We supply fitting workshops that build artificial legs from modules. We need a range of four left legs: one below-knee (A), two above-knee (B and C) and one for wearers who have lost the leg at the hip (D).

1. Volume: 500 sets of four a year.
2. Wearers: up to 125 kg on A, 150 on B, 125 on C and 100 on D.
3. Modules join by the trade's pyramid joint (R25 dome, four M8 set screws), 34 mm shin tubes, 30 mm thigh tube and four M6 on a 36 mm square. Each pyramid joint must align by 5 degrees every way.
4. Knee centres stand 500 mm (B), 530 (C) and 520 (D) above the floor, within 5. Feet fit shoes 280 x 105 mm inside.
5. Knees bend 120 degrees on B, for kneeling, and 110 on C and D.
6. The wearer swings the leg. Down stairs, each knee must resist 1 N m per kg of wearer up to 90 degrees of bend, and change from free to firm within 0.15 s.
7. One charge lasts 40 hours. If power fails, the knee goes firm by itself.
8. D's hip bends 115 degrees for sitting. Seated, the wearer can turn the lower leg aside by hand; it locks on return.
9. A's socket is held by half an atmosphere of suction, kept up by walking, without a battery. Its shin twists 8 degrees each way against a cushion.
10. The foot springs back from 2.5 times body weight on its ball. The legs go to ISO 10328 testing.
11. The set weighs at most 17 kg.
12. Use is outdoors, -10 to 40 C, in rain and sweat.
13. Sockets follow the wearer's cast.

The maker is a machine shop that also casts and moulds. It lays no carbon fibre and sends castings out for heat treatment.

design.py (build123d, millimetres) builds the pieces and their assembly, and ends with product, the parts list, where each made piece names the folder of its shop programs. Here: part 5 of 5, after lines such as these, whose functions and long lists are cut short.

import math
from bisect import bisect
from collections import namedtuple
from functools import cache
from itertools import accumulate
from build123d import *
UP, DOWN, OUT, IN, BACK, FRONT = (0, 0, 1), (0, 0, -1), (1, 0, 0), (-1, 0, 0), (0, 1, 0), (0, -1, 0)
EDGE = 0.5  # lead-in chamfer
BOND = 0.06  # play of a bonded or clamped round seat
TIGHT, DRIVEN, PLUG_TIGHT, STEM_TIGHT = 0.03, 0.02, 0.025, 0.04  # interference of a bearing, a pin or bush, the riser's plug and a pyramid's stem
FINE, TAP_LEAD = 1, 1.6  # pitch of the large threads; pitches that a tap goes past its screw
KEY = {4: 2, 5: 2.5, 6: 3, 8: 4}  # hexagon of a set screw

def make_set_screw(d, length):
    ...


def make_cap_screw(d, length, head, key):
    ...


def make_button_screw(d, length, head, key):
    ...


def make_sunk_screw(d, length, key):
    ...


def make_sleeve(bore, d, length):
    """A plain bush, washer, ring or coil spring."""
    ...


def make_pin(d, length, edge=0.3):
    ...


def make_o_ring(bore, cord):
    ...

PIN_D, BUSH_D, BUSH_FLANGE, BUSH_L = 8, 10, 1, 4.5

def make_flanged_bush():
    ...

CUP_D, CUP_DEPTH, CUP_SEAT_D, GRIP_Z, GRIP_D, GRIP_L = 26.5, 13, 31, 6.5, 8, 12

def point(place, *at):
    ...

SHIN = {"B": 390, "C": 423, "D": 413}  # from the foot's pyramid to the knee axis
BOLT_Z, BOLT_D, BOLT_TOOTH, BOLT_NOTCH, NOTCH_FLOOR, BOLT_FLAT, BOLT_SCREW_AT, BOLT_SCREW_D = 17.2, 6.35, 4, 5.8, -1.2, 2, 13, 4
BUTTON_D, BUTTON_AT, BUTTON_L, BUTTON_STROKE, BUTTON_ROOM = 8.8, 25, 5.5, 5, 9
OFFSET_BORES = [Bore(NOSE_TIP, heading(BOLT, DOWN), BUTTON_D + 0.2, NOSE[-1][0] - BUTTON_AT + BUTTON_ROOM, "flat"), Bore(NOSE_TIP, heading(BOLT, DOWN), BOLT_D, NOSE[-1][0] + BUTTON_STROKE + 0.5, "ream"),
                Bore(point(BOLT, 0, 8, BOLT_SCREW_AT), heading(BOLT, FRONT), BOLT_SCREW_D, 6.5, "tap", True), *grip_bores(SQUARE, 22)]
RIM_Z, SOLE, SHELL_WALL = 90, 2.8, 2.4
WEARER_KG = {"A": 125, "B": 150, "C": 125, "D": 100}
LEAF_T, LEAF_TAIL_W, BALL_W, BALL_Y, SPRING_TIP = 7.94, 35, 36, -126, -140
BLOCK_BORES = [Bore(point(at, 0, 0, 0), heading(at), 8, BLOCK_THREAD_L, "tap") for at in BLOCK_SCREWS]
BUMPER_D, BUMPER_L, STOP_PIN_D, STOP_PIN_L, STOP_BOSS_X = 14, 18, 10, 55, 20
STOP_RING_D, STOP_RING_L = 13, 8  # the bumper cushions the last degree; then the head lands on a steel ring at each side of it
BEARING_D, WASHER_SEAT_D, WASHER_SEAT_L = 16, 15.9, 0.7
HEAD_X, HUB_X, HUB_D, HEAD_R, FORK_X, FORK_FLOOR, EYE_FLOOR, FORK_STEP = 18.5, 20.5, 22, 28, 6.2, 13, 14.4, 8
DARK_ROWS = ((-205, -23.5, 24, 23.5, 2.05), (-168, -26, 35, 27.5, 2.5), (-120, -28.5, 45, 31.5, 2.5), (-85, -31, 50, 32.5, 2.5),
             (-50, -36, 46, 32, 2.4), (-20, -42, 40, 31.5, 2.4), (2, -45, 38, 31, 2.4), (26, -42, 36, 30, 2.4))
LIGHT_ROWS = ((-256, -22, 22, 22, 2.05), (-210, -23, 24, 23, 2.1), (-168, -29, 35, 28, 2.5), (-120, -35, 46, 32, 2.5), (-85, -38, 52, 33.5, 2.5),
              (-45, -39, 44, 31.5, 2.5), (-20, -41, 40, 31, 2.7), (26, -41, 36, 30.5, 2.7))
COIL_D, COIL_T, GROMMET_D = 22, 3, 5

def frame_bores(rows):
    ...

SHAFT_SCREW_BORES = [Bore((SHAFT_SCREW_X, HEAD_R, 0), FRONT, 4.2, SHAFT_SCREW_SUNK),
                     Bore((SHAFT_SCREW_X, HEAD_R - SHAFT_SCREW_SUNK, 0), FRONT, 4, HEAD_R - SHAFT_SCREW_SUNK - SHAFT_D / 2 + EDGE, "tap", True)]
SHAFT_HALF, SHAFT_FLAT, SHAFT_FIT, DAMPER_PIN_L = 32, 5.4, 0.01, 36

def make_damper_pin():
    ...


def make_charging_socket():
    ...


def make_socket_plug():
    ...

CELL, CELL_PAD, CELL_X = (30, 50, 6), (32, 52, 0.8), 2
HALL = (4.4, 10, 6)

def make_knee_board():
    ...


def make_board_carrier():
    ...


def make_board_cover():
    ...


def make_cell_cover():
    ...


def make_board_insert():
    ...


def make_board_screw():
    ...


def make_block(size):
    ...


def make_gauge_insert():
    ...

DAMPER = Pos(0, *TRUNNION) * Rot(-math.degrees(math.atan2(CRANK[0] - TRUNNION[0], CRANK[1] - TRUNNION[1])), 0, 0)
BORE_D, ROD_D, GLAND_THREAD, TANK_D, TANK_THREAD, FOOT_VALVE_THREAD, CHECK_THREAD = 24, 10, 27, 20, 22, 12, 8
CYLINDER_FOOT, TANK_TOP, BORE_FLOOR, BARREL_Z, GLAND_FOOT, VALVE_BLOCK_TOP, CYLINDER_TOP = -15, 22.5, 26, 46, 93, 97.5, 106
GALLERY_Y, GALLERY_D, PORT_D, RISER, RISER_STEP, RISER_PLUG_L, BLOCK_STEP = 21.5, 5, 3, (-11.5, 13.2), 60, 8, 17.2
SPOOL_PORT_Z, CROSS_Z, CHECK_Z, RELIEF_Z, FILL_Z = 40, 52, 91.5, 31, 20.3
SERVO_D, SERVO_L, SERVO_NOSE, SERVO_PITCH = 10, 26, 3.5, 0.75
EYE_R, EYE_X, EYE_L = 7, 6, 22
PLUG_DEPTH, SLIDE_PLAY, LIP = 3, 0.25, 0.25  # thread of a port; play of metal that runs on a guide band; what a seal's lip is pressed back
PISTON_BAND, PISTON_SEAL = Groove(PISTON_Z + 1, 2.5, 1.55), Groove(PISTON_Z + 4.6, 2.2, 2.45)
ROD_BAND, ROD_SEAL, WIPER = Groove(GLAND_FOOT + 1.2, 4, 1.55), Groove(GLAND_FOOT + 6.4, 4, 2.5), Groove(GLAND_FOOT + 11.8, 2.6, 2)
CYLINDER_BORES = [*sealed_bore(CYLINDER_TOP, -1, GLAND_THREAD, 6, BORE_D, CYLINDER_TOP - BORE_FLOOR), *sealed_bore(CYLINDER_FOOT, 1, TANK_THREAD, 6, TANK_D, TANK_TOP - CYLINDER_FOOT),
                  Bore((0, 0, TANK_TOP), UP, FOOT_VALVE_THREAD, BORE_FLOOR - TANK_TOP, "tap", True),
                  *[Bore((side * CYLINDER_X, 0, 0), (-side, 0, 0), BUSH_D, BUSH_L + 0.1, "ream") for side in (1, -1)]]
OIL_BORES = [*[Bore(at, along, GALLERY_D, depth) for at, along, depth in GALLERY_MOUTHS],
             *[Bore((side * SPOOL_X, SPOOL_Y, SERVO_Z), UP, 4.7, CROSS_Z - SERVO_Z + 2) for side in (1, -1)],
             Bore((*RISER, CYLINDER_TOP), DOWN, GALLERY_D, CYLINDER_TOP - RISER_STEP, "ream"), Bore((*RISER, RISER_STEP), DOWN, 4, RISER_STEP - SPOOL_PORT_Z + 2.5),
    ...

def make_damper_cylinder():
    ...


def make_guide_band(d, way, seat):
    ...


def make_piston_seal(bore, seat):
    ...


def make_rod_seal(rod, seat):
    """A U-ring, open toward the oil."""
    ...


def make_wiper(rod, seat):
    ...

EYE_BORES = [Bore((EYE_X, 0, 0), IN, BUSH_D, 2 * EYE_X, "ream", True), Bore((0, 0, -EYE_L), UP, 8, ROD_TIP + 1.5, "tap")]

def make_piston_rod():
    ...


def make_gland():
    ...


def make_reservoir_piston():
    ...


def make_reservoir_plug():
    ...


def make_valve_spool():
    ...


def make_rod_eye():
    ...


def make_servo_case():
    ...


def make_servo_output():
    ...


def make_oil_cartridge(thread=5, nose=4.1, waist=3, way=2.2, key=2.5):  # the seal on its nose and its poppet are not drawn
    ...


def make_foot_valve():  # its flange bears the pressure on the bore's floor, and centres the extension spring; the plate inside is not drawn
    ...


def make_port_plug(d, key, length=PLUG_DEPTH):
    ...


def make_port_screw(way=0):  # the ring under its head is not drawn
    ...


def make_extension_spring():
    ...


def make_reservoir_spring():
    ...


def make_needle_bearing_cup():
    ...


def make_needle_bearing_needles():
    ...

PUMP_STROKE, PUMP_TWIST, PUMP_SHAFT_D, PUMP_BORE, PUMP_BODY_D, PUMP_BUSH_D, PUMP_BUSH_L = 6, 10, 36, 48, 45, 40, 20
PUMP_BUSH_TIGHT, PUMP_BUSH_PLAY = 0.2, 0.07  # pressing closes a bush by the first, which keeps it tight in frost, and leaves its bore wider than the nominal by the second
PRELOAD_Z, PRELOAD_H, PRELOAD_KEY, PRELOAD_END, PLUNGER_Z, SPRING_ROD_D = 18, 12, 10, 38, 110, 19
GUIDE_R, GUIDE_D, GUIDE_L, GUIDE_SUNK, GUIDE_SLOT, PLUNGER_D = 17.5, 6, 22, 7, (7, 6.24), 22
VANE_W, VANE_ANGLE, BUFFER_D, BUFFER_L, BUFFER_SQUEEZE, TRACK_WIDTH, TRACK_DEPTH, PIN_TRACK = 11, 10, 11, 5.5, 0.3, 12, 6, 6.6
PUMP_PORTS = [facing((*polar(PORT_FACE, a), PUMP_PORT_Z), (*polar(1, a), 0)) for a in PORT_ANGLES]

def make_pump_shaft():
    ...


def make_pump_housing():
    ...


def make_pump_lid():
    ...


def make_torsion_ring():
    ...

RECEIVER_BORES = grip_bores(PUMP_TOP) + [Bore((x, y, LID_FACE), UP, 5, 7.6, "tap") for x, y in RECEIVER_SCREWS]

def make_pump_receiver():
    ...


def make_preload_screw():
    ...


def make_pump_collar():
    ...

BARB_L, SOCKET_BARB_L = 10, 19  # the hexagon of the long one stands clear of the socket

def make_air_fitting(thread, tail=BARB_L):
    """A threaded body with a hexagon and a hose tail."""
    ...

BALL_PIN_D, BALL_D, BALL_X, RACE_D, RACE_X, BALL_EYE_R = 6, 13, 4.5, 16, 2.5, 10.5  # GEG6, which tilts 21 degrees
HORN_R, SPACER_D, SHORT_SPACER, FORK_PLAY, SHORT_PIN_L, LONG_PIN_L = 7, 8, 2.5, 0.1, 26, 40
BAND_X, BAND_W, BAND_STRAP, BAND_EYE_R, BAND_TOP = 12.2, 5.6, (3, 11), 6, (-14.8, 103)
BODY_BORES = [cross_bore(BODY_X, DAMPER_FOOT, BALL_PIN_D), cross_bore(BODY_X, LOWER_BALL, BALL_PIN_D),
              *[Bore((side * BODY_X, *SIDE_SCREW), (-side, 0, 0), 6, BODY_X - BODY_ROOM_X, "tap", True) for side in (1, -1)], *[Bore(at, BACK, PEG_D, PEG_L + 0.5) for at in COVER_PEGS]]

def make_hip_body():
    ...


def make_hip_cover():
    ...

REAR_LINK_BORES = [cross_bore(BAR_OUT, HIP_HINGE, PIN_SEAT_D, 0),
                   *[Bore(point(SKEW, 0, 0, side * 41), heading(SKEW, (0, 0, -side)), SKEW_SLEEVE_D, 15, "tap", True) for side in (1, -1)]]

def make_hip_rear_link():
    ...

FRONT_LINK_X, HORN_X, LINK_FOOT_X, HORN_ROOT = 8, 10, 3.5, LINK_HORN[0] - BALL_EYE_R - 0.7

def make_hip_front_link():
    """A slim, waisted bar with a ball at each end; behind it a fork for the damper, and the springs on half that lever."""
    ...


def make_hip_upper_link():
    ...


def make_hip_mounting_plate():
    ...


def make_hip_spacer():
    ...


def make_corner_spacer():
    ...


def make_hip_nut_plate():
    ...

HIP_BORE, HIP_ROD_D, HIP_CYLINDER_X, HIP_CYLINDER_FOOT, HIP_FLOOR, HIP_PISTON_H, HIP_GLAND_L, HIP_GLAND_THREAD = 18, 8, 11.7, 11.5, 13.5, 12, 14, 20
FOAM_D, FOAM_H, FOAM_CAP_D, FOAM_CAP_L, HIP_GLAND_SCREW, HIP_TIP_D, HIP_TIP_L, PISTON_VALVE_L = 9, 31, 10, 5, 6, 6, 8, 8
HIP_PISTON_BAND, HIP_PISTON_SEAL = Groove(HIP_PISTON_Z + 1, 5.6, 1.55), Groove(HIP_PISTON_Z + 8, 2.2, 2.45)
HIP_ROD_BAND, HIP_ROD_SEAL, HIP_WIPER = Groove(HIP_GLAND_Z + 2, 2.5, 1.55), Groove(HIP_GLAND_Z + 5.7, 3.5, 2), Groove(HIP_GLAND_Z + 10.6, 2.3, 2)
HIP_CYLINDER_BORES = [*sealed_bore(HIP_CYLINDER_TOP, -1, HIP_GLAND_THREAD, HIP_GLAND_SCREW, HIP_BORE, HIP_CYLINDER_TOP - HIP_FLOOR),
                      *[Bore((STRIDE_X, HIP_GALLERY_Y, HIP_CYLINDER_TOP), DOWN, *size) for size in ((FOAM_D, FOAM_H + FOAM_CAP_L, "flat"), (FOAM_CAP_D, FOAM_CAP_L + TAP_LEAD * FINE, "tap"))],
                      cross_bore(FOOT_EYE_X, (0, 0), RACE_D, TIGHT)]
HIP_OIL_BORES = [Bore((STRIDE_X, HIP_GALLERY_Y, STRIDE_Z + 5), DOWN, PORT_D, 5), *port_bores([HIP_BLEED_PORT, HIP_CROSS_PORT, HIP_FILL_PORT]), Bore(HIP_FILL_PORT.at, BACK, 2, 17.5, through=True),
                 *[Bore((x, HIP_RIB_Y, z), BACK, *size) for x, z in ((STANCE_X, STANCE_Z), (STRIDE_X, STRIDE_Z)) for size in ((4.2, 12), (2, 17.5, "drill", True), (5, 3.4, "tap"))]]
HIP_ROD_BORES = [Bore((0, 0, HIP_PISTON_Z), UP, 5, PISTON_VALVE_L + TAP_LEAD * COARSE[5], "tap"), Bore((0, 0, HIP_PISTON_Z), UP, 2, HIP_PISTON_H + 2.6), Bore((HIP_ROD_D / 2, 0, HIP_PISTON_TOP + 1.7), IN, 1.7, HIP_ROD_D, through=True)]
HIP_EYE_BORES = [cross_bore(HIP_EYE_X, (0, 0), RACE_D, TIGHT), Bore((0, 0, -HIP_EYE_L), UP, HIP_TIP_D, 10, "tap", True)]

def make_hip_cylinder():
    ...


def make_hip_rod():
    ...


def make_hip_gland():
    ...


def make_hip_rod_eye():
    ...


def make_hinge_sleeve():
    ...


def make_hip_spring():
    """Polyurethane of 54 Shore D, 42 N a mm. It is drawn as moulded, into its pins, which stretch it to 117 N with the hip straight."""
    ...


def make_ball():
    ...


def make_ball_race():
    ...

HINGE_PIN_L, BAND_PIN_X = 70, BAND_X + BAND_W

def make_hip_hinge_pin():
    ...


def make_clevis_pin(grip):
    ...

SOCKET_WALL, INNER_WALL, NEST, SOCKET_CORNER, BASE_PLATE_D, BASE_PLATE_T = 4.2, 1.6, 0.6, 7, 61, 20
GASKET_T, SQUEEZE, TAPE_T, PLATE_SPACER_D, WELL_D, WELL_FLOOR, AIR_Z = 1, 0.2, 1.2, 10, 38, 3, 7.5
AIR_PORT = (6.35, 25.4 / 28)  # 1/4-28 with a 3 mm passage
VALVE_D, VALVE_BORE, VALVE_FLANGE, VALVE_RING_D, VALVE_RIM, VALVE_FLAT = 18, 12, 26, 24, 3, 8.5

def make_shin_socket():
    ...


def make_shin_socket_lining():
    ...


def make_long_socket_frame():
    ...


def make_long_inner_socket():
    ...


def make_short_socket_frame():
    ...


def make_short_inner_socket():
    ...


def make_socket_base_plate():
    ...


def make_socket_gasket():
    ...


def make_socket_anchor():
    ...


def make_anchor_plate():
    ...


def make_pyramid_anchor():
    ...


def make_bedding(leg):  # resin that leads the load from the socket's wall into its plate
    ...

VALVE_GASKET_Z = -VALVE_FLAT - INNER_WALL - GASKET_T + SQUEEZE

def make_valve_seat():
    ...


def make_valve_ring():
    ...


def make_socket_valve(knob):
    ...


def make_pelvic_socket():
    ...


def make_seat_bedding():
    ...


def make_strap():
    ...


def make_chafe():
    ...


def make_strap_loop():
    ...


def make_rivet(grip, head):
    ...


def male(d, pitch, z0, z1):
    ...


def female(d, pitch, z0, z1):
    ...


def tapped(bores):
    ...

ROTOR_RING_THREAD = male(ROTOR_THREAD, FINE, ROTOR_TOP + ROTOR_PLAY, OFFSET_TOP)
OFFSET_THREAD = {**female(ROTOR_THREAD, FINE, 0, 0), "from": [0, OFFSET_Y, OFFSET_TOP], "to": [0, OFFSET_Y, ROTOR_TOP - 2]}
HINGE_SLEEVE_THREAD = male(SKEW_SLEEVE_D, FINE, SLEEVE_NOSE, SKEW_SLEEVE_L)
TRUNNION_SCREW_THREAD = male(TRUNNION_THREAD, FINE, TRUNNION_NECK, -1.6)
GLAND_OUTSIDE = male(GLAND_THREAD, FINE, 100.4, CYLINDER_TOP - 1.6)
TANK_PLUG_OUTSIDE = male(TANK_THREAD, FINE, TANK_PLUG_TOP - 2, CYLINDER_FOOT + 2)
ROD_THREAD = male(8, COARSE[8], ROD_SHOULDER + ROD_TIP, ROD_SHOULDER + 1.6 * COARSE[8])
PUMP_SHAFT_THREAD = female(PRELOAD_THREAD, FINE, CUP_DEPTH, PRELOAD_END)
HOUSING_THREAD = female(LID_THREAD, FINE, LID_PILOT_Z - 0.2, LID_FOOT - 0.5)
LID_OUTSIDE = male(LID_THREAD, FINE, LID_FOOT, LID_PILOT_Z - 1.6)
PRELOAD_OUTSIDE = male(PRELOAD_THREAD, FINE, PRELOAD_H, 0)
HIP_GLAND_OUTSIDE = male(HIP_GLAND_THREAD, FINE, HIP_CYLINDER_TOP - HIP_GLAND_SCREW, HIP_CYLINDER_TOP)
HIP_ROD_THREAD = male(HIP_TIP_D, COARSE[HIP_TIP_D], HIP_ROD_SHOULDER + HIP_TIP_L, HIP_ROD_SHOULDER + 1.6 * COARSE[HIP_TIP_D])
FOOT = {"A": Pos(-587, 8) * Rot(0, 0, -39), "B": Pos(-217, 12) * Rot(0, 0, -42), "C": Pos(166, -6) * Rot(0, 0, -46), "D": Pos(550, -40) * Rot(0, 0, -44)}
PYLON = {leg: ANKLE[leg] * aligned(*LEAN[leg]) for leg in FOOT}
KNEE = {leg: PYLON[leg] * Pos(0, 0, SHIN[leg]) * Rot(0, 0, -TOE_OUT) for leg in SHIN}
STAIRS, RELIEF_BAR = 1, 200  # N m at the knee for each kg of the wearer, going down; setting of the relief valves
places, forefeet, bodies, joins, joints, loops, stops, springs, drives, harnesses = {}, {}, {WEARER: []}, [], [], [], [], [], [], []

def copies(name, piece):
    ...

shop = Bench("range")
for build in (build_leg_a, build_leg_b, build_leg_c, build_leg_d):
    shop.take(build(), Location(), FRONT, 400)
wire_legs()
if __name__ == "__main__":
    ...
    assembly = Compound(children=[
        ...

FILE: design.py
        *copies("Board carrier", make_board_carrier()),  # Board carrier
        *copies("Knee board", make_knee_board()),  # Knee board
        *copies("Board cover", make_board_cover()),  # Board cover
        *copies("Cell cover", make_cell_cover()),  # Cell cover
        *copies("Damper cylinder", make_damper_cylinder()),  # Damper cylinder
        *copies("Piston rod", make_piston_rod()),  # Piston rod
        *copies("Gland", make_gland()),  # Gland
        *copies("Reservoir piston", make_reservoir_piston()),  # Reservoir piston
        *copies("Reservoir plug", make_reservoir_plug()),  # Reservoir plug
        *copies("Valve spool", make_valve_spool()),  # Valve spool
        *copies("Rod eye", make_rod_eye()),  # Rod eye
        *copies("Pump housing", make_pump_housing()),  # Pump housing
        *copies("Pump shaft", make_pump_shaft()),  # Pump shaft
        *copies("Pump lid", make_pump_lid()),  # Pump lid
        *copies("Torsion ring", make_torsion_ring()),  # Torsion ring
        *copies("Pump receiver", make_pump_receiver()),  # Pump receiver
        *copies("Preload screw", make_preload_screw()),  # Preload screw
        *copies("Pump collar", make_pump_collar()),  # Pump collar
        *copies("Hip body", make_hip_body()),  # Hip body
        *copies("Hip cover", make_hip_cover()),  # Hip cover
        *copies("Hip rear link", make_hip_rear_link()),  # Hip rear link
        *copies("Hip front link", make_hip_front_link()),  # Hip front link
        *copies("Hip upper link", make_hip_upper_link()),  # Hip upper link
        *copies("Hip mounting plate", make_hip_mounting_plate()),  # Hip mounting plate
        *copies("Hip nut plate", make_hip_nut_plate()),  # Hip nut plate
        *copies("Hip spacer", make_hip_spacer()),  # Hip spacer
        *copies("Corner spacer", make_corner_spacer()),  # Corner spacer
        *copies("Hip cylinder", make_hip_cylinder()),  # Hip cylinder
        *copies("Hip rod", make_hip_rod()),  # Hip rod
        *copies("Hip gland", make_hip_gland()),  # Hip gland
        *copies("Hip rod eye", make_hip_rod_eye()),  # Hip rod eye
        *copies("Shin socket", make_shin_socket()),  # Shin socket
        *copies("Shin socket lining", make_shin_socket_lining()),  # Shin socket lining
        *copies("Long socket frame", make_long_socket_frame()),  # Long socket frame
        *copies("Long inner socket", make_long_inner_socket()),  # Long inner socket
        *copies("Short socket frame", make_short_socket_frame()),  # Short socket frame
        *copies("Short inner socket", make_short_inner_socket()),  # Short inner socket
        *copies("Pelvic socket", make_pelvic_socket()),  # Pelvic socket
        *copies("Socket base plate", make_socket_base_plate()),  # Socket base plate
        *copies("Socket gasket", make_socket_gasket()),  # Socket gasket
        *copies("Socket anchor", make_socket_anchor()),  # Socket anchor
        *copies("Pyramid anchor", make_pyramid_anchor()),  # Pyramid anchor
        *copies("Anchor plate", make_anchor_plate()),  # Anchor plate
        *copies("Alignment screw", make_set_screw(GRIP_D, GRIP_L)),  # Alignment screw
        *copies("Gallery plug", make_set_screw(6, 5)),  # Gallery plug
        *copies("Shaft screw", make_set_screw(4, 5)),  # Shaft screw
        *copies("Bolt screw", make_set_screw(BOLT_SCREW_D, 5)),  # Bolt screw
        *copies("Side screw", make_set_screw(6, 5)),  # Side screw
        *copies("Pinch screw", make_cap_screw(5, 16, 8.5, 4)),  # Pinch screw
        *copies("Receiver screw", make_cap_screw(5, 8, 8.5, 4)),  # Receiver screw
        *copies("Floor screw", make_cap_screw(6, 14, 10, 5)),  # Floor screw
        *copies("Spring screw", make_button_screw(8, 25, 14, 5)),  # Spring screw
        *copies("Hip screw", make_button_screw(8, 25, 14, 5)),  # Hip screw
        *copies("Corner screw", make_sunk_screw(5, 20, 3)),  # Corner screw
        *copies("Plate screw", make_sunk_screw(6, 20, 4)),  # Plate screw
        *copies("Plate spacer", make_sleeve(6.2, PLATE_SPACER_D, SOCKET_WALL + GASKET_T - SQUEEZE)),  # Plate spacer
        *copies("Board screw", make_board_screw()),  # Board screw
        *copies("Board insert", make_board_insert()),  # Board insert
        *copies("Stop pin", make_pin(STOP_PIN_D, STOP_PIN_L)),  # Stop pin
        *copies("Stop ring", make_sleeve(STOP_PIN_D - SHAFT_FIT, STOP_RING_D, STOP_RING_L)),  # Stop ring
        *copies("Damper pin", make_damper_pin()),  # Damper pin
        *copies("Guide pin", make_pin(GUIDE_D, GUIDE_L)),  # Guide pin
        *copies("Hip hinge pin", make_hip_hinge_pin()),  # Hip hinge pin
        *copies("Long hip pin", make_pin(BALL_PIN_D, LONG_PIN_L)),  # Long hip pin
        *copies("Short hip pin", make_pin(BALL_PIN_D, SHORT_PIN_L)),  # Short hip pin
        *copies("Horn pin", make_clevis_pin(FRONT_LINK_X + HORN_X)),  # Horn pin
        *copies("Spring anchor pin", make_clevis_pin(2 * BAND_PIN_X)),  # Spring anchor pin
        *copies("Horn clip", make_sleeve(5, 11, 0.7)),  # Horn clip
        *copies("Short hip spacer", make_sleeve(BALL_PIN_D + 0.1, SPACER_D, SHORT_SPACER)),  # Short hip spacer
        *copies("Spring spacer", make_sleeve(BALL_PIN_D + 0.1, SPACER_D, BAND_X - LINK_FOOT_X)),  # Spring spacer
        *copies("Needle valve", make_oil_cartridge()),  # Needle valve
        *copies("Stride valve", make_oil_cartridge()),  # Stride valve
        *copies("Piston relief valve", make_sleeve(2, 5, PISTON_VALVE_L)),  # Piston relief valve
        *copies("Hip spring", make_hip_spring()),  # Hip spring
        *copies("Foam accumulator", make_pin(FOAM_D - 0.5, FOAM_H)),  # Foam accumulator
        *copies("Flanged bush", make_flanged_bush()),  # Flanged bush
        *copies("Eye bush", make_sleeve(PIN_D, BUSH_D + DRIVEN, 2 * EYE_X)),  # Eye bush
        *copies("Hinge sleeve", make_hinge_sleeve()),  # Hinge sleeve
        *copies("Pump bush", make_sleeve(PUMP_SHAFT_D + PUMP_BUSH_PLAY, PUMP_BUSH_D + PUMP_BUSH_TIGHT, PUMP_BUSH_L)),  # Pump bush
        *copies("Needle bearing cup", make_needle_bearing_cup()),  # Needle bearing cup
        *copies("Needle bearing needles", make_needle_bearing_needles()),  # Needle bearing needles
        *copies("Thrust washer", make_sleeve(BEARING_D, HUB_D, 1)),  # Thrust washer
        *copies("Ball race", make_ball_race()),  # Ball race
        *copies("Ball", make_ball()),  # Ball
        *copies("Bumper", make_sleeve(STOP_PIN_D - 0.3, BUMPER_D, BUMPER_L)),  # Bumper
        *copies("Spring rod", make_pin(SPRING_ROD_D, PLUNGER_Z - PRELOAD_Z - PRELOAD_H)),  # Spring rod
        *copies("Torsion buffer", make_pin(BUFFER_D, BUFFER_L)),  # Torsion buffer
        *copies("Extension spring", make_extension_spring()),  # Extension spring
        *copies("Reservoir spring", make_reservoir_spring()),  # Reservoir spring
        *copies("Spool seal", make_o_ring(4.3, 1)),  # Spool seal
        *copies("Reservoir seal", make_o_ring(17.5, 1.5)),  # Reservoir seal
        *copies("Piston seal", make_piston_seal(BORE_D, PISTON_SEAL)),  # Piston seal
        *copies("Piston band", make_guide_band(BORE_D, -1, PISTON_BAND)),  # Piston band
        *copies("Gland seal", make_o_ring(21.5, 1.5)),  # Gland seal
        *copies("Rod seal", make_rod_seal(ROD_D, ROD_SEAL)),  # Rod seal
        *copies("Rod band", make_guide_band(ROD_D, 1, ROD_BAND)),  # Rod band
        *copies("Wiper", make_wiper(ROD_D, WIPER)),  # Wiper
        *copies("Shaft seal", make_o_ring(35.5, 2)),  # Shaft seal
        *copies("Pump seal", make_o_ring(44.5, 2)),  # Pump seal
        *copies("Travel marker", make_o_ring(35.5, 1.5)),  # Travel marker
        *copies("Hip piston seal", make_piston_seal(HIP_BORE, HIP_PISTON_SEAL)),  # Hip piston seal
        *copies("Hip piston band", make_guide_band(HIP_BORE, -1, HIP_PISTON_BAND)),  # Hip piston band
        *copies("Hip gland seal", make_o_ring(15.5, 1.5)),  # Hip gland seal
        *copies("Hip rod seal", make_rod_seal(HIP_ROD_D, HIP_ROD_SEAL)),  # Hip rod seal
        *copies("Hip rod band", make_guide_band(HIP_ROD_D, 1, HIP_ROD_BAND)),  # Hip rod band
        *copies("Hip wiper", make_wiper(HIP_ROD_D, HIP_WIPER)),  # Hip wiper
        *copies("Sealing plug", make_port_plug(4, KEY[4])),  # Sealing plug
        *copies("Large sealing plug", make_port_plug(5, KEY[5])),  # Large sealing plug
        *copies("Riser plug", make_pin(GALLERY_D + PLUG_TIGHT, RISER_PLUG_L)),  # Riser plug
        *copies("Accumulator plug", make_port_plug(FOAM_CAP_D, 5, FOAM_CAP_L)),  # Accumulator plug
        *copies("Oil check valve", make_oil_cartridge(CHECK_THREAD, 7.2, 6, 4.5, 4)),  # Oil check valve
        *copies("Relief valve", make_oil_cartridge()),  # Relief valve
        *copies("Foot valve", make_foot_valve()),  # Foot valve
        *copies("Fill valve", make_port_screw(2)),  # Fill valve
        *copies("Bleed screw", make_port_screw()),  # Bleed screw
        *copies("Inlet valve", make_air_fitting(5)),  # Inlet valve
        *copies("Outlet valve", make_air_fitting(5)),  # Outlet valve
        *copies("Socket barb", make_air_fitting(AIR_PORT[0], SOCKET_BARB_L)),  # Socket barb
        *copies("Foam tape", make_sleeve(WELL_D, 45, TAPE_T)),  # Foam tape
        *copies("Shin bedding", make_bedding("A")),  # Shin bedding
        *copies("Anchor bedding", make_bedding("B")),  # Anchor bedding
        *copies("Thigh bedding", make_bedding("C")),  # Thigh bedding
        *copies("Seat bedding", make_seat_bedding()),  # Seat bedding
        *copies("Socket valve", make_socket_valve(9)),  # Socket valve
        *copies("Flat socket valve", make_socket_valve(2)),  # Flat socket valve
        *copies("Valve seat", make_valve_seat()),  # Valve seat
        *copies("Valve ring", make_valve_ring()),  # Valve ring
        *copies("Valve gasket", make_sleeve(VALVE_D, VALVE_FLANGE - 1, GASKET_T)),  # Valve gasket
        *copies("Servo case", make_servo_case()),  # Servo case
        *copies("Servo output", make_servo_output()),  # Servo output
        *copies("Cell", make_block(CELL)),  # Cell
        *copies("Cell pad", make_block(CELL_PAD)),  # Cell pad
        *copies("Grommet", make_sleeve(3.2, GROMMET_D + 0.2, 4.5)),  # Grommet
        *copies("Hall sensor", make_block(HALL)),  # Hall sensor
        *copies("Ring magnet", make_sleeve(HUB_D + BOND, 32, 1.9)),  # Ring magnet
        *copies("Gauge insert", make_gauge_insert()),  # Gauge insert
        *copies("Charging socket", make_charging_socket()),  # Charging socket
        *copies("Socket plug", make_socket_plug()),  # Socket plug
        *copies("Charging coil", make_pin(COIL_D, COIL_T, 1)),  # Charging coil
        *copies("Strap", make_strap()),  # Strap
        *copies("Chafe", make_chafe()),  # Chafe
        *copies("Strap loop", make_strap_loop()),  # Strap loop
        *copies("Strap rivet", make_rivet(7.4, 12)),  # Strap rivet
        *copies("Small rivet", make_rivet(5.4, 8)),  # Small rivet
        *copies("Long brim rivet", make_rivet(7.6, 11)),  # Long brim rivet
        *copies("Brim rivet", make_rivet(6.8, 11)),  # Brim rivet
    ])

    product = {
        "name": "Modular leg prostheses, range of four",
        "yearly": 500,
        "pieces": {
            "Foot shell": {"folder": "foot_shell", "material": "rubber", "finish": "#c06a3e rubber"},
            "Foot collar": {"folder": "foot_collar", "material": "rubber", "finish": "#c06a3e rubber"},
            "Forefoot spring": {"folder": "forefoot_spring", "material": "alloy steel 42CrMo4", "finish": "black paint"},
            "Soft forefoot spring": {"folder": "soft_forefoot_spring", "material": "alloy steel 42CrMo4", "finish": "black paint"},
            "Stiff forefoot spring": {"folder": "stiff_forefoot_spring", "material": "alloy steel 42CrMo4", "finish": "black paint"},
            "Heel spring": {"folder": "heel_spring", "material": "alloy steel 42CrMo4", "finish": "black paint"},
            "Heel pad": {"folder": "heel_pad", "material": "rubber", "finish": "black rubber"},
            "Ankle block": {"folder": "ankle_block", "material": "stainless steel 420", "finish": "#8a8688 stainless steel", "threads": tapped(BLOCK_BORES)},
            "Ankle cover": {"folder": "ankle_cover", "material": "aluminium 6061-T6", "finish": "anodised aluminium"},
            "Pyramid": {"folder": "pyramid", "material": "stainless steel 420", "finish": "chrome"},
            "Pyramid plate": {"folder": "pyramid_plate", "material": "stainless steel 420", "finish": "chrome"},
            "Long tube adapter": {"folder": "long_tube_adapter", "material": "stainless steel 420", "finish": "chrome"},
            "Short tube adapter": {"folder": "short_tube_adapter", "material": "stainless steel 420", "finish": "chrome"},
            "Double adapter": {"folder": "double_adapter", "material": "stainless steel 420", "finish": "chrome"},
            "Clamp adapter": {"folder": "clamp_adapter", "material": "stainless steel 420", "finish": "chrome"},
            "Clamp ring": {"folder": "clamp_ring", "material": "aluminium 7075-T6", "finish": "black paint"},
            "Offset adapter": {"folder": "offset_adapter", "material": "aluminium 7075-T6", "finish": "#d6cdb8 paint", "threads": [OFFSET_THREAD, *tapped(OFFSET_BORES)]},
            "Adapter rotor": {"folder": "adapter_rotor", "material": "stainless steel 420", "finish": "chrome"},
            "Rotor ring": {"folder": "rotor_ring", "material": "phosphor bronze", "finish": "#cdbf9f bronze", "threads": [ROTOR_RING_THREAD]},
            "Lock bolt": {"folder": "lock_bolt", "material": "stainless steel 420", "finish": "blackened steel"},
            "Button spring": {"folder": "button_spring", "material": "spring steel", "finish": "bright steel"},
            "Long shin tube": {"folder": "long_shin_tube", "material": "aluminium 7075-T6", "finish": "anodised aluminium"},
            "Middle shin tube": {"folder": "middle_shin_tube", "material": "aluminium 7075-T6", "finish": "anodised aluminium"},
            "Short shin tube": {"folder": "short_shin_tube", "material": "aluminium 7075-T6", "finish": "anodised aluminium"},
            "Thigh tube": {"folder": "thigh_tube", "material": "aluminium 7075-T6", "finish": "anodised aluminium"},

            "Dark knee frame": {"folder": "dark_knee_frame", "material": "aluminium A356", "finish": "#2b2119 paint", "threads": tapped(frame_bores(DARK_ROWS))},
            "Light knee frame": {"folder": "light_knee_frame", "material": "aluminium A356", "finish": "#b39583 paint", "threads": tapped(frame_bores(LIGHT_ROWS))},
            "Tube clamp": {"folder": "tube_clamp", "material": "aluminium 7075-T6", "finish": "anodised aluminium"},
            "Dark knee head": {"folder": "dark_knee_head", "material": "aluminium 7075-T6", "finish": "anodised aluminium", "threads": tapped(SHAFT_SCREW_BORES)},
            "Light knee head": {"folder": "light_knee_head", "material": "aluminium 7075-T6", "finish": "anodised aluminium", "threads": tapped(SHAFT_SCREW_BORES)},
            "Knee shaft": {"folder": "knee_shaft", "material": "bearing steel 100Cr6", "finish": "bright steel"},
            "Trunnion screw": {"folder": "trunnion_screw", "material": "stainless steel 420", "finish": "chrome", "threads": [TRUNNION_SCREW_THREAD]},
            "Outer axis cap": {"folder": "outer_axis_cap", "material": "ASA", "finish": "#b5b1ae plastic"},
            "Inner axis cap": {"folder": "inner_axis_cap", "material": "ASA", "finish": "#b5b1ae plastic"},
            "Top cover": {"folder": "top_cover", "material": "ASA", "finish": "#e6e4de plastic"},
            "Knee cap": {"folder": "knee_cap", "material": "TPU", "finish": "#211c17 plastic"},
            "Board carrier": {"folder": "board_carrier", "material": "PA6", "finish": "black plastic"},
            "Knee board": {"folder": "knee_board", "material": "FR4", "finish": "green"},
            "Board cover": {"folder": "board_cover", "material": "PA6", "finish": "black plastic"},
            "Cell cover": {"folder": "cell_cover", "material": "PA6", "finish": "black plastic"},
            "Damper cylinder": {"folder": "damper_cylinder", "material": "aluminium 7075-T6", "finish": "grey anodised aluminium", "threads": tapped(CYLINDER_BORES + OIL_BORES)},
            "Piston rod": {"folder": "piston_rod", "material": "stainless steel 420", "finish": "bright steel", "threads": [ROD_THREAD]},
            "Gland": {"folder": "gland", "material": "aluminium 7075-T6", "finish": "grey anodised aluminium", "threads": [GLAND_OUTSIDE]},
            "Reservoir piston": {"folder": "reservoir_piston", "material": "acetal (POM)", "finish": "white plastic"},
            "Reservoir plug": {"folder": "reservoir_plug", "material": "aluminium 7075-T6", "finish": "aluminium", "threads": [TANK_PLUG_OUTSIDE]},
            "Valve spool": {"folder": "valve_spool", "material": "stainless steel 303", "finish": "stainless steel"},
            "Rod eye": {"folder": "rod_eye", "material": "stainless steel 303", "finish": "stainless steel", "threads": tapped(EYE_BORES)},
            "Pump housing": {"folder": "pump_housing", "material": "aluminium 7075-T6", "finish": "black paint", "threads": [HOUSING_THREAD]},
            "Pump shaft": {"folder": "pump_shaft", "material": "stainless steel 420", "finish": "bright steel", "threads": [PUMP_SHAFT_THREAD]},
            "Pump lid": {"folder": "pump_lid", "material": "aluminium 7075-T6", "finish": "black paint", "threads": [LID_OUTSIDE]},
            "Torsion ring": {"folder": "torsion_ring", "material": "phosphor bronze", "finish": "bronze"},
            "Pump receiver": {"folder": "pump_receiver", "material": "stainless steel 420", "finish": "chrome", "threads": tapped(RECEIVER_BORES[4:])},
            "Preload screw": {"folder": "preload_screw", "material": "brass C360", "finish": "brass", "threads": [PRELOAD_OUTSIDE]},
            "Pump collar": {"folder": "pump_collar", "material": "aluminium 7075-T6", "finish": "black paint"},
            "Hip body": {"folder": "hip_body", "material": "aluminium 7075-T6", "finish": "anodised aluminium", "threads": tapped(BODY_BORES)},
            "Hip cover": {"folder": "hip_cover", "material": "ASA", "finish": "#2f281f plastic"},
            "Hip rear link": {"folder": "hip_rear_link", "material": "aluminium 7075-T6", "finish": "anodised aluminium", "threads": tapped(REAR_LINK_BORES)},
            "Hip front link": {"folder": "hip_front_link", "material": "stainless steel 420", "finish": "stainless steel"},
            "Hip upper link": {"folder": "hip_upper_link", "material": "aluminium 7075-T6", "finish": "#4a423a paint"},
            "Hip mounting plate": {"folder": "hip_mounting_plate", "material": "aluminium 7075-T6", "finish": "anodised aluminium"},
            "Hip nut plate": {"folder": "hip_nut_plate", "material": "aluminium 7075-T6", "finish": "aluminium"},
            "Hip spacer": {"folder": "hip_spacer", "material": "stainless steel 303", "finish": "stainless steel"},
            "Corner spacer": {"folder": "corner_spacer", "material": "stainless steel 303", "finish": "stainless steel"},
            "Hip cylinder": {"folder": "hip_cylinder", "material": "aluminium 7075-T6", "finish": "grey anodised aluminium", "threads": tapped(HIP_CYLINDER_BORES + HIP_OIL_BORES)},
            "Hip rod": {"folder": "hip_rod", "material": "stainless steel 420", "finish": "bright steel", "threads": [HIP_ROD_THREAD, *tapped(HIP_ROD_BORES)]},
            "Hip gland": {"folder": "hip_gland", "material": "aluminium 7075-T6", "finish": "grey anodised aluminium", "threads": [HIP_GLAND_OUTSIDE]},
            "Hip rod eye": {"folder": "hip_rod_eye", "material": "stainless steel 420", "finish": "stainless steel", "threads": tapped(HIP_EYE_BORES)},
            "Shin socket": {"folder": "shin_socket", "material": "PC", "finish": "#35302d plastic"},
            "Shin socket lining": {"folder": "shin_socket_lining", "material": "PETG", "finish": "black plastic"},
            "Long socket frame": {"folder": "long_socket_frame", "material": "PC", "finish": "#1d1814 plastic"},
            "Long inner socket": {"folder": "long_inner_socket", "material": "LDPE", "finish": "#dfe5ea plastic", "flexible": True},
            "Short socket frame": {"folder": "short_socket_frame", "material": "PC", "finish": "#1d1814 plastic"},
            "Short inner socket": {"folder": "short_inner_socket", "material": "LDPE", "finish": "#e2e3e6 plastic", "flexible": True},
            "Pelvic socket": {"folder": "pelvic_socket", "material": "PA6", "finish": "#211a17 plastic"},
            "Socket base plate": {"folder": "socket_base_plate", "material": "aluminium 6061-T6", "finish": "aluminium"},
            "Socket gasket": {"folder": "socket_gasket", "material": "rubber", "finish": "black rubber"},
            "Socket anchor": {"folder": "socket_anchor", "material": "stainless steel 420", "finish": "chrome"},
            "Pyramid anchor": {"folder": "pyramid_anchor", "material": "stainless steel 420", "finish": "chrome"},
            "Anchor plate": {"folder": "anchor_plate", "material": "aluminium 7075-T6", "finish": "aluminium"},
            "Alignment screw": {"bought": "ISO4026 M8x12", "finish": "stainless steel"},
            "Gallery plug": {"bought": "ISO4026 M6x5"},
            "Shaft screw": {"bought": "ISO4026 M4x5"},
            "Bolt screw": {"bought": "ISO4026 M4x5"},
            "Side screw": {"bought": "ISO4026 M6x5", "finish": "blackened steel"},
            "Pinch screw": {"bought": "ISO4762 M5x16", "finish": "stainless steel"},
            "Receiver screw": {"bought": "ISO4762 M5x8"},
            "Floor screw": {"bought": "ISO4762 M6x14"},
            "Spring screw": {"bought": "ISO7380 M8x25"},
            "Hip screw": {"bought": "ISO7380 M8x25", "finish": "stainless steel"},
            "Corner screw": {"bought": "ISO10642 M5x20"},
            "Plate screw": {"bought": "ISO10642 M6x20"},
            "Plate spacer": {"bought": "spacer 6.2 x 10 x 5", "material": "stainless steel 303", "finish": "stainless steel", "grams": 1.9},
            "Board screw": {"bought": "ISO4762 M2x4"},
            "Board insert": {"bought": "INSERT M2x3"},
            "Stop pin": {"bought": "hardened dowel pin 10 m6 x 55, steel, ISO 8734", "material": "hardened steel, 60 HRC", "finish": "ground steel", "grams": 33.9},
            "Stop ring": {"bought": "hardened inner ring 10 x 13 x 8", "material": "hardened steel, 60 HRC", "finish": "ground steel", "grams": 3.4},
            "Damper pin": {"folder": "damper_pin", "material": "bearing steel 100Cr6", "finish": "ground steel"},
            "Guide pin": {"bought": "hardened dowel pin 6 m6 x 22, steel, ISO 8734", "material": "hardened steel, 60 HRC", "finish": "ground steel", "grams": 4.9},
            "Hip hinge pin": {"folder": "hip_hinge_pin", "material": "bearing steel 100Cr6", "finish": "ground steel"},
            "Long hip pin": {"bought": "hardened dowel pin 6 m6 x 40, steel, ISO 8734", "material": "hardened steel, 60 HRC", "finish": "ground steel", "grams": 8.9},
            "Short hip pin": {"bought": "hardened dowel pin 6 m6 x 26, steel, ISO 8734", "material": "hardened steel, 60 HRC", "finish": "ground steel", "grams": 5.8},
            "Horn pin": {"bought": "grooved clevis pin 6, grip 18", "material": "hardened steel", "finish": "bright steel", "grams": 4.7},
            "Spring anchor pin": {"bought": "grooved clevis pin 6, grip 35.6", "material": "hardened steel", "finish": "bright steel", "grams": 9},
            "Horn clip": {"bought": "DIN6799 5"},
            "Short hip spacer": {"bought": "spacer 6.1 x 8 x 2.5", "material": "stainless steel 303", "finish": "stainless steel", "grams": 0.3},
            "Spring spacer": {"bought": "spacer 6.1 x 8 x 8.7", "material": "stainless steel 303", "finish": "stainless steel", "grams": 1.5},
            "Needle valve": {"bought": "cartridge needle valve M5 with free return, 250 bar", "material": "stainless steel 303", "finish": "stainless steel", "grams": 1, "threads": [male(5, 0.8, 0, -3.4)]},
            "Stride valve": {"bought": "cartridge needle valve M5 with free return, 250 bar", "material": "stainless steel 303", "finish": "stainless steel", "grams": 1, "threads": [male(5, 0.8, 0, -3.4)]},
            "Piston relief valve": {"bought": "screw-in relief valve M5 x 8, opens at 200 bar", "material": "stainless steel 303", "finish": "stainless steel", "grams": 1, "threads": [male(5, 0.8, 0, PISTON_VALVE_L)]},
            "Hip spring": {"folder": "hip_spring", "material": "TPU", "finish": "#c8501e rubber"},
            "Foam accumulator": {"bought": "closed-cell NBR foam cord 8.5 x 31", "material": "foam", "finish": "black foam", "grams": 0.4},
            "Flanged bush": {"bought": "flanged composite bush 8 x 10 x 5.5", "material": "steel strip with bronze and PTFE lining", "finish": "tin-plated steel", "grams": 2},
            "Eye bush": {"bought": "wrapped composite bush 8 x 10 x 12", "material": "steel strip with bronze and PTFE lining", "finish": "tin-plated steel", "grams": 2.5},
            "Hinge sleeve": {"folder": "hinge_sleeve", "material": "phosphor bronze", "finish": "bronze", "threads": [HINGE_SLEEVE_THREAD]},
            "Pump bush": {"bought": "polymer plain bush 36 x 40 x 20, 0.2 oversize, bore F10 once pressed in", "material": "acetal (POM)", "finish": "grey plastic", "grams": 7},
            "Needle bearing cup": {"bought": "drawn cup needle bearing HK1210, 12 x 16 x 10", "material": "case-hardened sheet steel", "finish": "bright steel", "grams": 2.53},
            "Needle bearing needles": {"bought": "drawn cup needle bearing HK1210, 12 x 16 x 10", "material": "bearing steel 100Cr6 needles in a steel cage", "finish": "bright steel", "grams": 2.07},
            "Thrust washer": {"bought": "PTFE thrust washer 16 x 22 x 1", "material": "PTFE", "finish": "white plastic", "grams": 0.4},
            "Ball race": {"bought": "spherical plain bearing GEG6, 6 x 16 x 9", "material": "bearing steel 100Cr6", "finish": "bright steel", "grams": 1.6},
            "Ball": {"bought": "spherical plain bearing GEG6, 6 x 16 x 9", "material": "bearing steel 100Cr6", "finish": "bright steel", "grams": 2.4},
            "Bumper": {"bought": "polyurethane buffer sleeve 9.7 x 14 x 18, 95 Shore A", "material": "rubber", "finish": "black rubber", "grams": 1.8},
            "Spring rod": {"bought": "polyurethane spring rod 19 x 84 free, 90 Shore A, 130 N/mm", "material": "rubber", "finish": "red rubber", "grams": 28},
            "Torsion buffer": {"bought": "polyurethane round cord 11, 90 Shore A, cut 5.5 long", "material": "rubber", "finish": "red rubber", "grams": 0.6},
            "Extension spring": {"folder": "extension_spring", "material": "spring steel", "finish": "bright steel"},
            "Reservoir spring": {"folder": "reservoir_spring", "material": "spring steel", "finish": "bright steel"},
            "Spool seal": {"bought": "ORING 4.3x1", "material": "rubber NBR"},
            "Reservoir seal": {"bought": "ORING 17.5x1.5", "material": "rubber NBR"},
            "Piston seal": {"bought": "double-acting piston seal 24 x 19.1 x 2.2, energised polyurethane, 250 bar", "material": "polyurethane rubber", "finish": "blue rubber", "grams": 0.4},
            "Piston band": {"bought": "split PTFE-bronze guide band 24 x 20.9 x 2.5", "material": "PTFE", "finish": "brown plastic", "grams": 0.8, "flexible": True},
            "Gland seal": {"bought": "O-ring 21.5 x 1.5, NBR 90 Shore A, ISO 3601", "material": "rubber NBR", "finish": "black rubber", "grams": 0.15},
            "Rod seal": {"bought": "polyurethane U-ring rod seal 10 x 15 x 3.5, 400 bar", "material": "polyurethane rubber", "finish": "blue rubber", "grams": 0.3},
            "Rod band": {"bought": "split PTFE-bronze guide band 10 x 13.1 x 4", "material": "PTFE", "finish": "brown plastic", "grams": 0.7, "flexible": True},
            "Wiper": {"bought": "polyurethane wiper 10 x 14 x 2.6", "material": "polyurethane rubber", "finish": "blue rubber", "grams": 0.2},
            "Shaft seal": {"bought": "ORING 35.5x2", "material": "rubber NBR"},
            "Pump seal": {"bought": "ORING 44.5x2", "material": "rubber NBR"},
            "Travel marker": {"bought": "ORING 35.5x1.5", "material": "rubber NBR"},
            "Hip piston seal": {"bought": "double-acting piston seal 18 x 13.1 x 2.2, energised polyurethane, 250 bar", "material": "polyurethane rubber", "finish": "blue rubber", "grams": 0.3},
            "Hip piston band": {"bought": "split PTFE-bronze guide band 18 x 14.9 x 5.6", "material": "PTFE", "finish": "brown plastic", "grams": 1.3, "flexible": True},
            "Hip gland seal": {"bought": "O-ring 15.5 x 1.5, NBR 90 Shore A, ISO 3601", "material": "rubber NBR", "finish": "black rubber", "grams": 0.1},
            "Hip rod seal": {"bought": "polyurethane U-ring rod seal 8 x 12 x 3, 400 bar", "material": "polyurethane rubber", "finish": "blue rubber", "grams": 0.2},
            "Hip rod band": {"bought": "split PTFE-bronze guide band 8 x 11.1 x 2.5", "material": "PTFE", "finish": "brown plastic", "grams": 0.4, "flexible": True},
            "Hip wiper": {"bought": "polyurethane wiper 8 x 12 x 2.3", "material": "polyurethane rubber", "finish": "blue rubber", "grams": 0.1},
            "Sealing plug": {"bought": "screw plug M4 x 3", "material": "stainless steel 303", "finish": "stainless steel", "grams": 0.2, "threads": [male(4, 0.7, 0, -PLUG_DEPTH)]},
            "Large sealing plug": {"bought": "screw plug M5 x 3", "material": "stainless steel 303", "finish": "stainless steel", "grams": 0.3, "threads": [male(5, 0.8, 0, -PLUG_DEPTH)]},
            "Riser plug": {"bought": "ground press-in plug 5 u6 x 8", "material": "stainless steel 303", "finish": "stainless steel", "grams": 1.2},
            "Accumulator plug": {"bought": "screw plug M10 x 1 x 5", "material": "stainless steel 303", "finish": "stainless steel", "grams": 2.4, "threads": [male(FOAM_CAP_D, FINE, 0, -FOAM_CAP_L)]},
            "Oil check valve": {"bought": "cartridge check valve M8 x 0.75, 250 bar, opens at 0.1 bar", "material": "stainless steel 303", "finish": "stainless steel", "grams": 2.5, "threads": [male(CHECK_THREAD, SERVO_PITCH, 0, -3.4)]},
            "Relief valve": {"bought": "cartridge relief valve M5, opens at 200 bar", "material": "stainless steel 303", "finish": "stainless steel", "grams": 1, "threads": [male(5, 0.8, 0, -3.4)]},
            "Foot valve": {"bought": "flanged plate check valve M12 x 1, 8 mm seat, 250 bar, opens at 0.05 bar", "material": "stainless steel 303", "finish": "stainless steel", "grams": 6, "threads": [male(FOOT_VALVE_THREAD, FINE, 0, TANK_TOP - BORE_FLOOR + EDGE)]},
            "Fill valve": {"bought": "filling valve M5 with ball check and sealing cap, 250 bar", "material": "stainless steel 303", "finish": "stainless steel", "grams": 0.8, "threads": [male(5, 0.8, 0, -PLUG_DEPTH)]},
            "Bleed screw": {"bought": "sealing screw M5 x 3 with captive ring, 250 bar", "material": "stainless steel 303", "finish": "stainless steel", "grams": 0.8, "threads": [male(5, 0.8, 0, -PLUG_DEPTH)]},
            "Inlet valve": {"bought": "inlet check valve M5 with hose tail 2.5", "material": "brass", "finish": "black nickel", "grams": 2, "threads": [male(5, 0.8, 0, -4)]},
            "Outlet valve": {"bought": "outlet check valve M5 with hose tail 2.5", "material": "brass", "finish": "black nickel", "grams": 2, "threads": [male(5, 0.8, 0, -4)]},
            "Socket barb": {"bought": "filtered hose tail 1/4-28, 2.5 mm", "material": "brass", "finish": "nickel", "grams": 3, "threads": [male(AIR_PORT[0], AIR_PORT[1], 0, -4)]},
            "Foam tape": {"bought": "double-sided foam tape ring 38 x 45 x 1.2", "material": "foam", "finish": "grey foam", "grams": 0.3},
            "Shin bedding": {"bought": "polyurethane casting resin", "material": "resin", "finish": "beige plastic", "grams": 30},
            "Anchor bedding": {"bought": "polyurethane casting resin", "material": "resin", "finish": "beige plastic", "grams": 50},
            "Thigh bedding": {"bought": "polyurethane casting resin", "material": "resin", "finish": "beige plastic", "grams": 46},
            "Seat bedding": {"bought": "foaming polyurethane casting resin, 450 g/l", "material": "resin", "finish": "black plastic", "grams": 122},
            "Socket valve": {"bought": "suction socket valve M12 x 1 with push knob and seal", "material": "ABS", "finish": "light grey plastic", "grams": 3, "threads": [male(VALVE_BORE, FINE, VALVE_RIM, -8)]},
            "Flat socket valve": {"bought": "flat suction socket valve M12 x 1 with seal", "material": "ABS", "finish": "grey plastic", "grams": 2, "threads": [male(VALVE_BORE, FINE, VALVE_RIM, -8)]},
            "Valve seat": {"bought": "flanged seat M18 x 1 for a suction socket valve", "material": "ABS", "finish": "light grey plastic", "grams": 3, "threads": [male(VALVE_D, FINE, VALVE_RIM, VALVE_GASKET_Z), female(VALVE_BORE, FINE, VALVE_RIM, VALVE_GASKET_Z)]},
            "Valve ring": {"bought": "threaded ring M18 x 1 for a valve seat", "material": "ABS", "finish": "light grey plastic", "grams": 3, "threads": [female(VALVE_D, FINE, VALVE_RIM, -VALVE_FLAT)]},
            "Valve gasket": {"bought": "flat gasket 18 x 25 x 1", "material": "rubber NBR", "finish": "black rubber", "grams": 0.3},
            "Servo case": {"bought": "servo gearmotor 10 mm, 3.7 V 1 W, planetary 64:1, with angle sensor", "material": "steel", "finish": "bright steel", "grams": 11, "threads": [male(8, SERVO_PITCH, 0, SERVO_NOSE)]},
            "Servo output": {"bought": "servo gearmotor 10 mm, 3.7 V 1 W, planetary 64:1, with angle sensor", "material": "steel", "finish": "bright steel", "grams": 0.28},
            "Cell": {"bought": "lithium-ion pouch cell 603048, 3.7 V 900 mAh, with protection board and thermistor", "material": "foil pouch", "finish": "silver foil", "grams": 18},
            "Cell pad": {"bought": "double-sided foam pad 32 x 52 x 0.8", "material": "foam", "finish": "grey foam", "grams": 0.3},
            "Grommet": {"bought": "rubber cable bush 3.2 x 5 x 4.5", "material": "rubber", "finish": "black rubber", "grams": 0.1},
            "Hall sensor": {"bought": "Hall angle sensor 3 V 2 mA, potted, with leads", "material": "PBT-GF30", "finish": "black plastic", "grams": 1},
            "Ring magnet": {"bought": "ring magnet 22 x 32 x 1.9, diametric", "material": "bonded NdFeB", "finish": "black", "grams": 5},
            "Gauge insert": {"bought": "potted strain gauge full bridge 1 kohm 3 V on an open carrier for a 30 mm bore", "material": "aluminium", "finish": "aluminium", "grams": 7},
            "Charging socket": {"bought": "charging socket 7 mm, 5 V 0.5 A", "material": "PBT-GF30", "finish": "black plastic", "grams": 1},
            "Socket plug": {"bought": "dust plug for the charging socket", "material": "silicone", "finish": "#d8343a rubber", "grams": 0.5},
            "Charging coil": {"bought": "inductive charging receiver 22 mm, 5 V 1.5 W, on ferrite", "material": "ABS", "finish": "black plastic", "grams": 4},
            "Strap": {"bought": "hook-and-loop closure strap 44 mm", "material": "fabric", "finish": "black fabric", "grams": 15},
            "Chafe": {"bought": "chafe 44 mm", "material": "fabric", "finish": "black fabric", "grams": 4},
            "Strap loop": {"bought": "strap loop 48 mm", "material": "steel", "finish": "blackened steel", "grams": 7},
            "Strap rivet": {"bought": "large-head rivet 4 x 7.4", "material": "brass", "finish": "nickel", "grams": 2, "set": True},
            "Small rivet": {"bought": "small-head rivet 4 x 5.4", "material": "brass", "finish": "nickel", "grams": 1.5, "set": True},
            "Long brim rivet": {"bought": "large-head rivet 4 x 7.6", "material": "brass", "finish": "nickel", "grams": 2, "set": True},
            "Brim rivet": {"bought": "large-head rivet 4 x 6.8", "material": "brass", "finish": "nickel", "grams": 2, "set": True},
        },
        "bodies": bodies, "joins": joins, "joints": joints, "loops": loops, "stops": stops, "springs": springs, "drives": drives,
        "harnesses": harnesses, "order": shop.steps,
        "stands": False,  # each leg is worn
        "show": [{"move": {"pump": 6, "pump twist": 8, "rotation": 0, "knee B": 15, "knee C": 15, "knee D": 5, **{f"flexion valve {leg}": 60 for leg in SHIN}}, "seconds": 0.6},
                 {"move": {"pump": 0, "pump twist": 0, "knee B": 65, "knee C": 60, "knee D": 60, "hip": 20, "rotation": 0, **{f"flexion valve {leg}": 0 for leg in SHIN}}, "seconds": 0.9},
                 {"move": {"pump": 6, "pump twist": -8, "knee B": 0, "knee C": 0, "knee D": 0, "hip": 25, "rotation": 0, **{f"extension valve {leg}": 60 for leg in SHIN}}, "seconds": 0.9},
                 {"move": {"pump": 0, "pump twist": 0, "hip": 0, "rotation": 0, **{f"extension valve {leg}": 0 for leg in SHIN}}, "seconds": 0.7},
                 {"move": {"pump": 6, "knee B": 95, "knee C": 90, "knee D": 90, "hip": 68, "rotation": 0}, "seconds": 1.6},
                 {"move": {"button": BUTTON_STROKE}, "seconds": 0.3},
                 {"move": {"rotation": -60}, "seconds": 0.9},
                 {"move": {"rotation": 0}, "seconds": 0.9},
                 {"move": {"button": 0}, "seconds": 0.3},
                 {"move": {"pump": 0, "knee B": 0, "knee C": 0, "knee D": 0, "hip": 0, "rotation": 0}, "seconds": 1.5}],
        "carries": [{"on": [f"Heel spring-{k}"], "newtons": round(9.81 * kg), "way": UP} for k, kg in enumerate(WEARER_KG.values(), 1)],
        "spec": {"grams": 13100,
                 "size": [None, None, 1125], "volts": 3.7, "run_hours": 40,
                 "loads": [*({"joint": f"knee {leg}", "newton_metres": round(STAIRS * WEARER_KG[leg])} for leg in SHIN), *({"in": f"Damper cylinder-{k}", "bar": RELIEF_BAR} for k in (1, 2, 3)),
                           {"in": "Hip cylinder-1", "bar": 200},
                           *({"on": forefeet[leg], "newtons": round(9.81 * kg), "way": UP, "at": point(FOOT[leg], 0, BALL_Y, SOLE)} for leg, kg in WEARER_KG.items())],
                 "flows": [{"of": "air", "bar": 0.5, "in": point(PYLON["A"] * PUMP_PORTS[0], 0, 0, BARB_L - 1), "out": point(PYLON["A"] * PUMP_PORTS[1], 0, 0, BARB_L - 1), "open": {"pump": PUMP_STROKE}, "bore": 1},
                           {"of": "oil", "bar": RELIEF_BAR, "in": point(KNEE["C"] * DAMPER, 0, 0, SPOOL_PORT_Z), "out": point(KNEE["C"] * DAMPER, 8.5, 0, CHECK_Z), "open": {"flexion valve C": 0}, "bore": 1.5}]},
    }
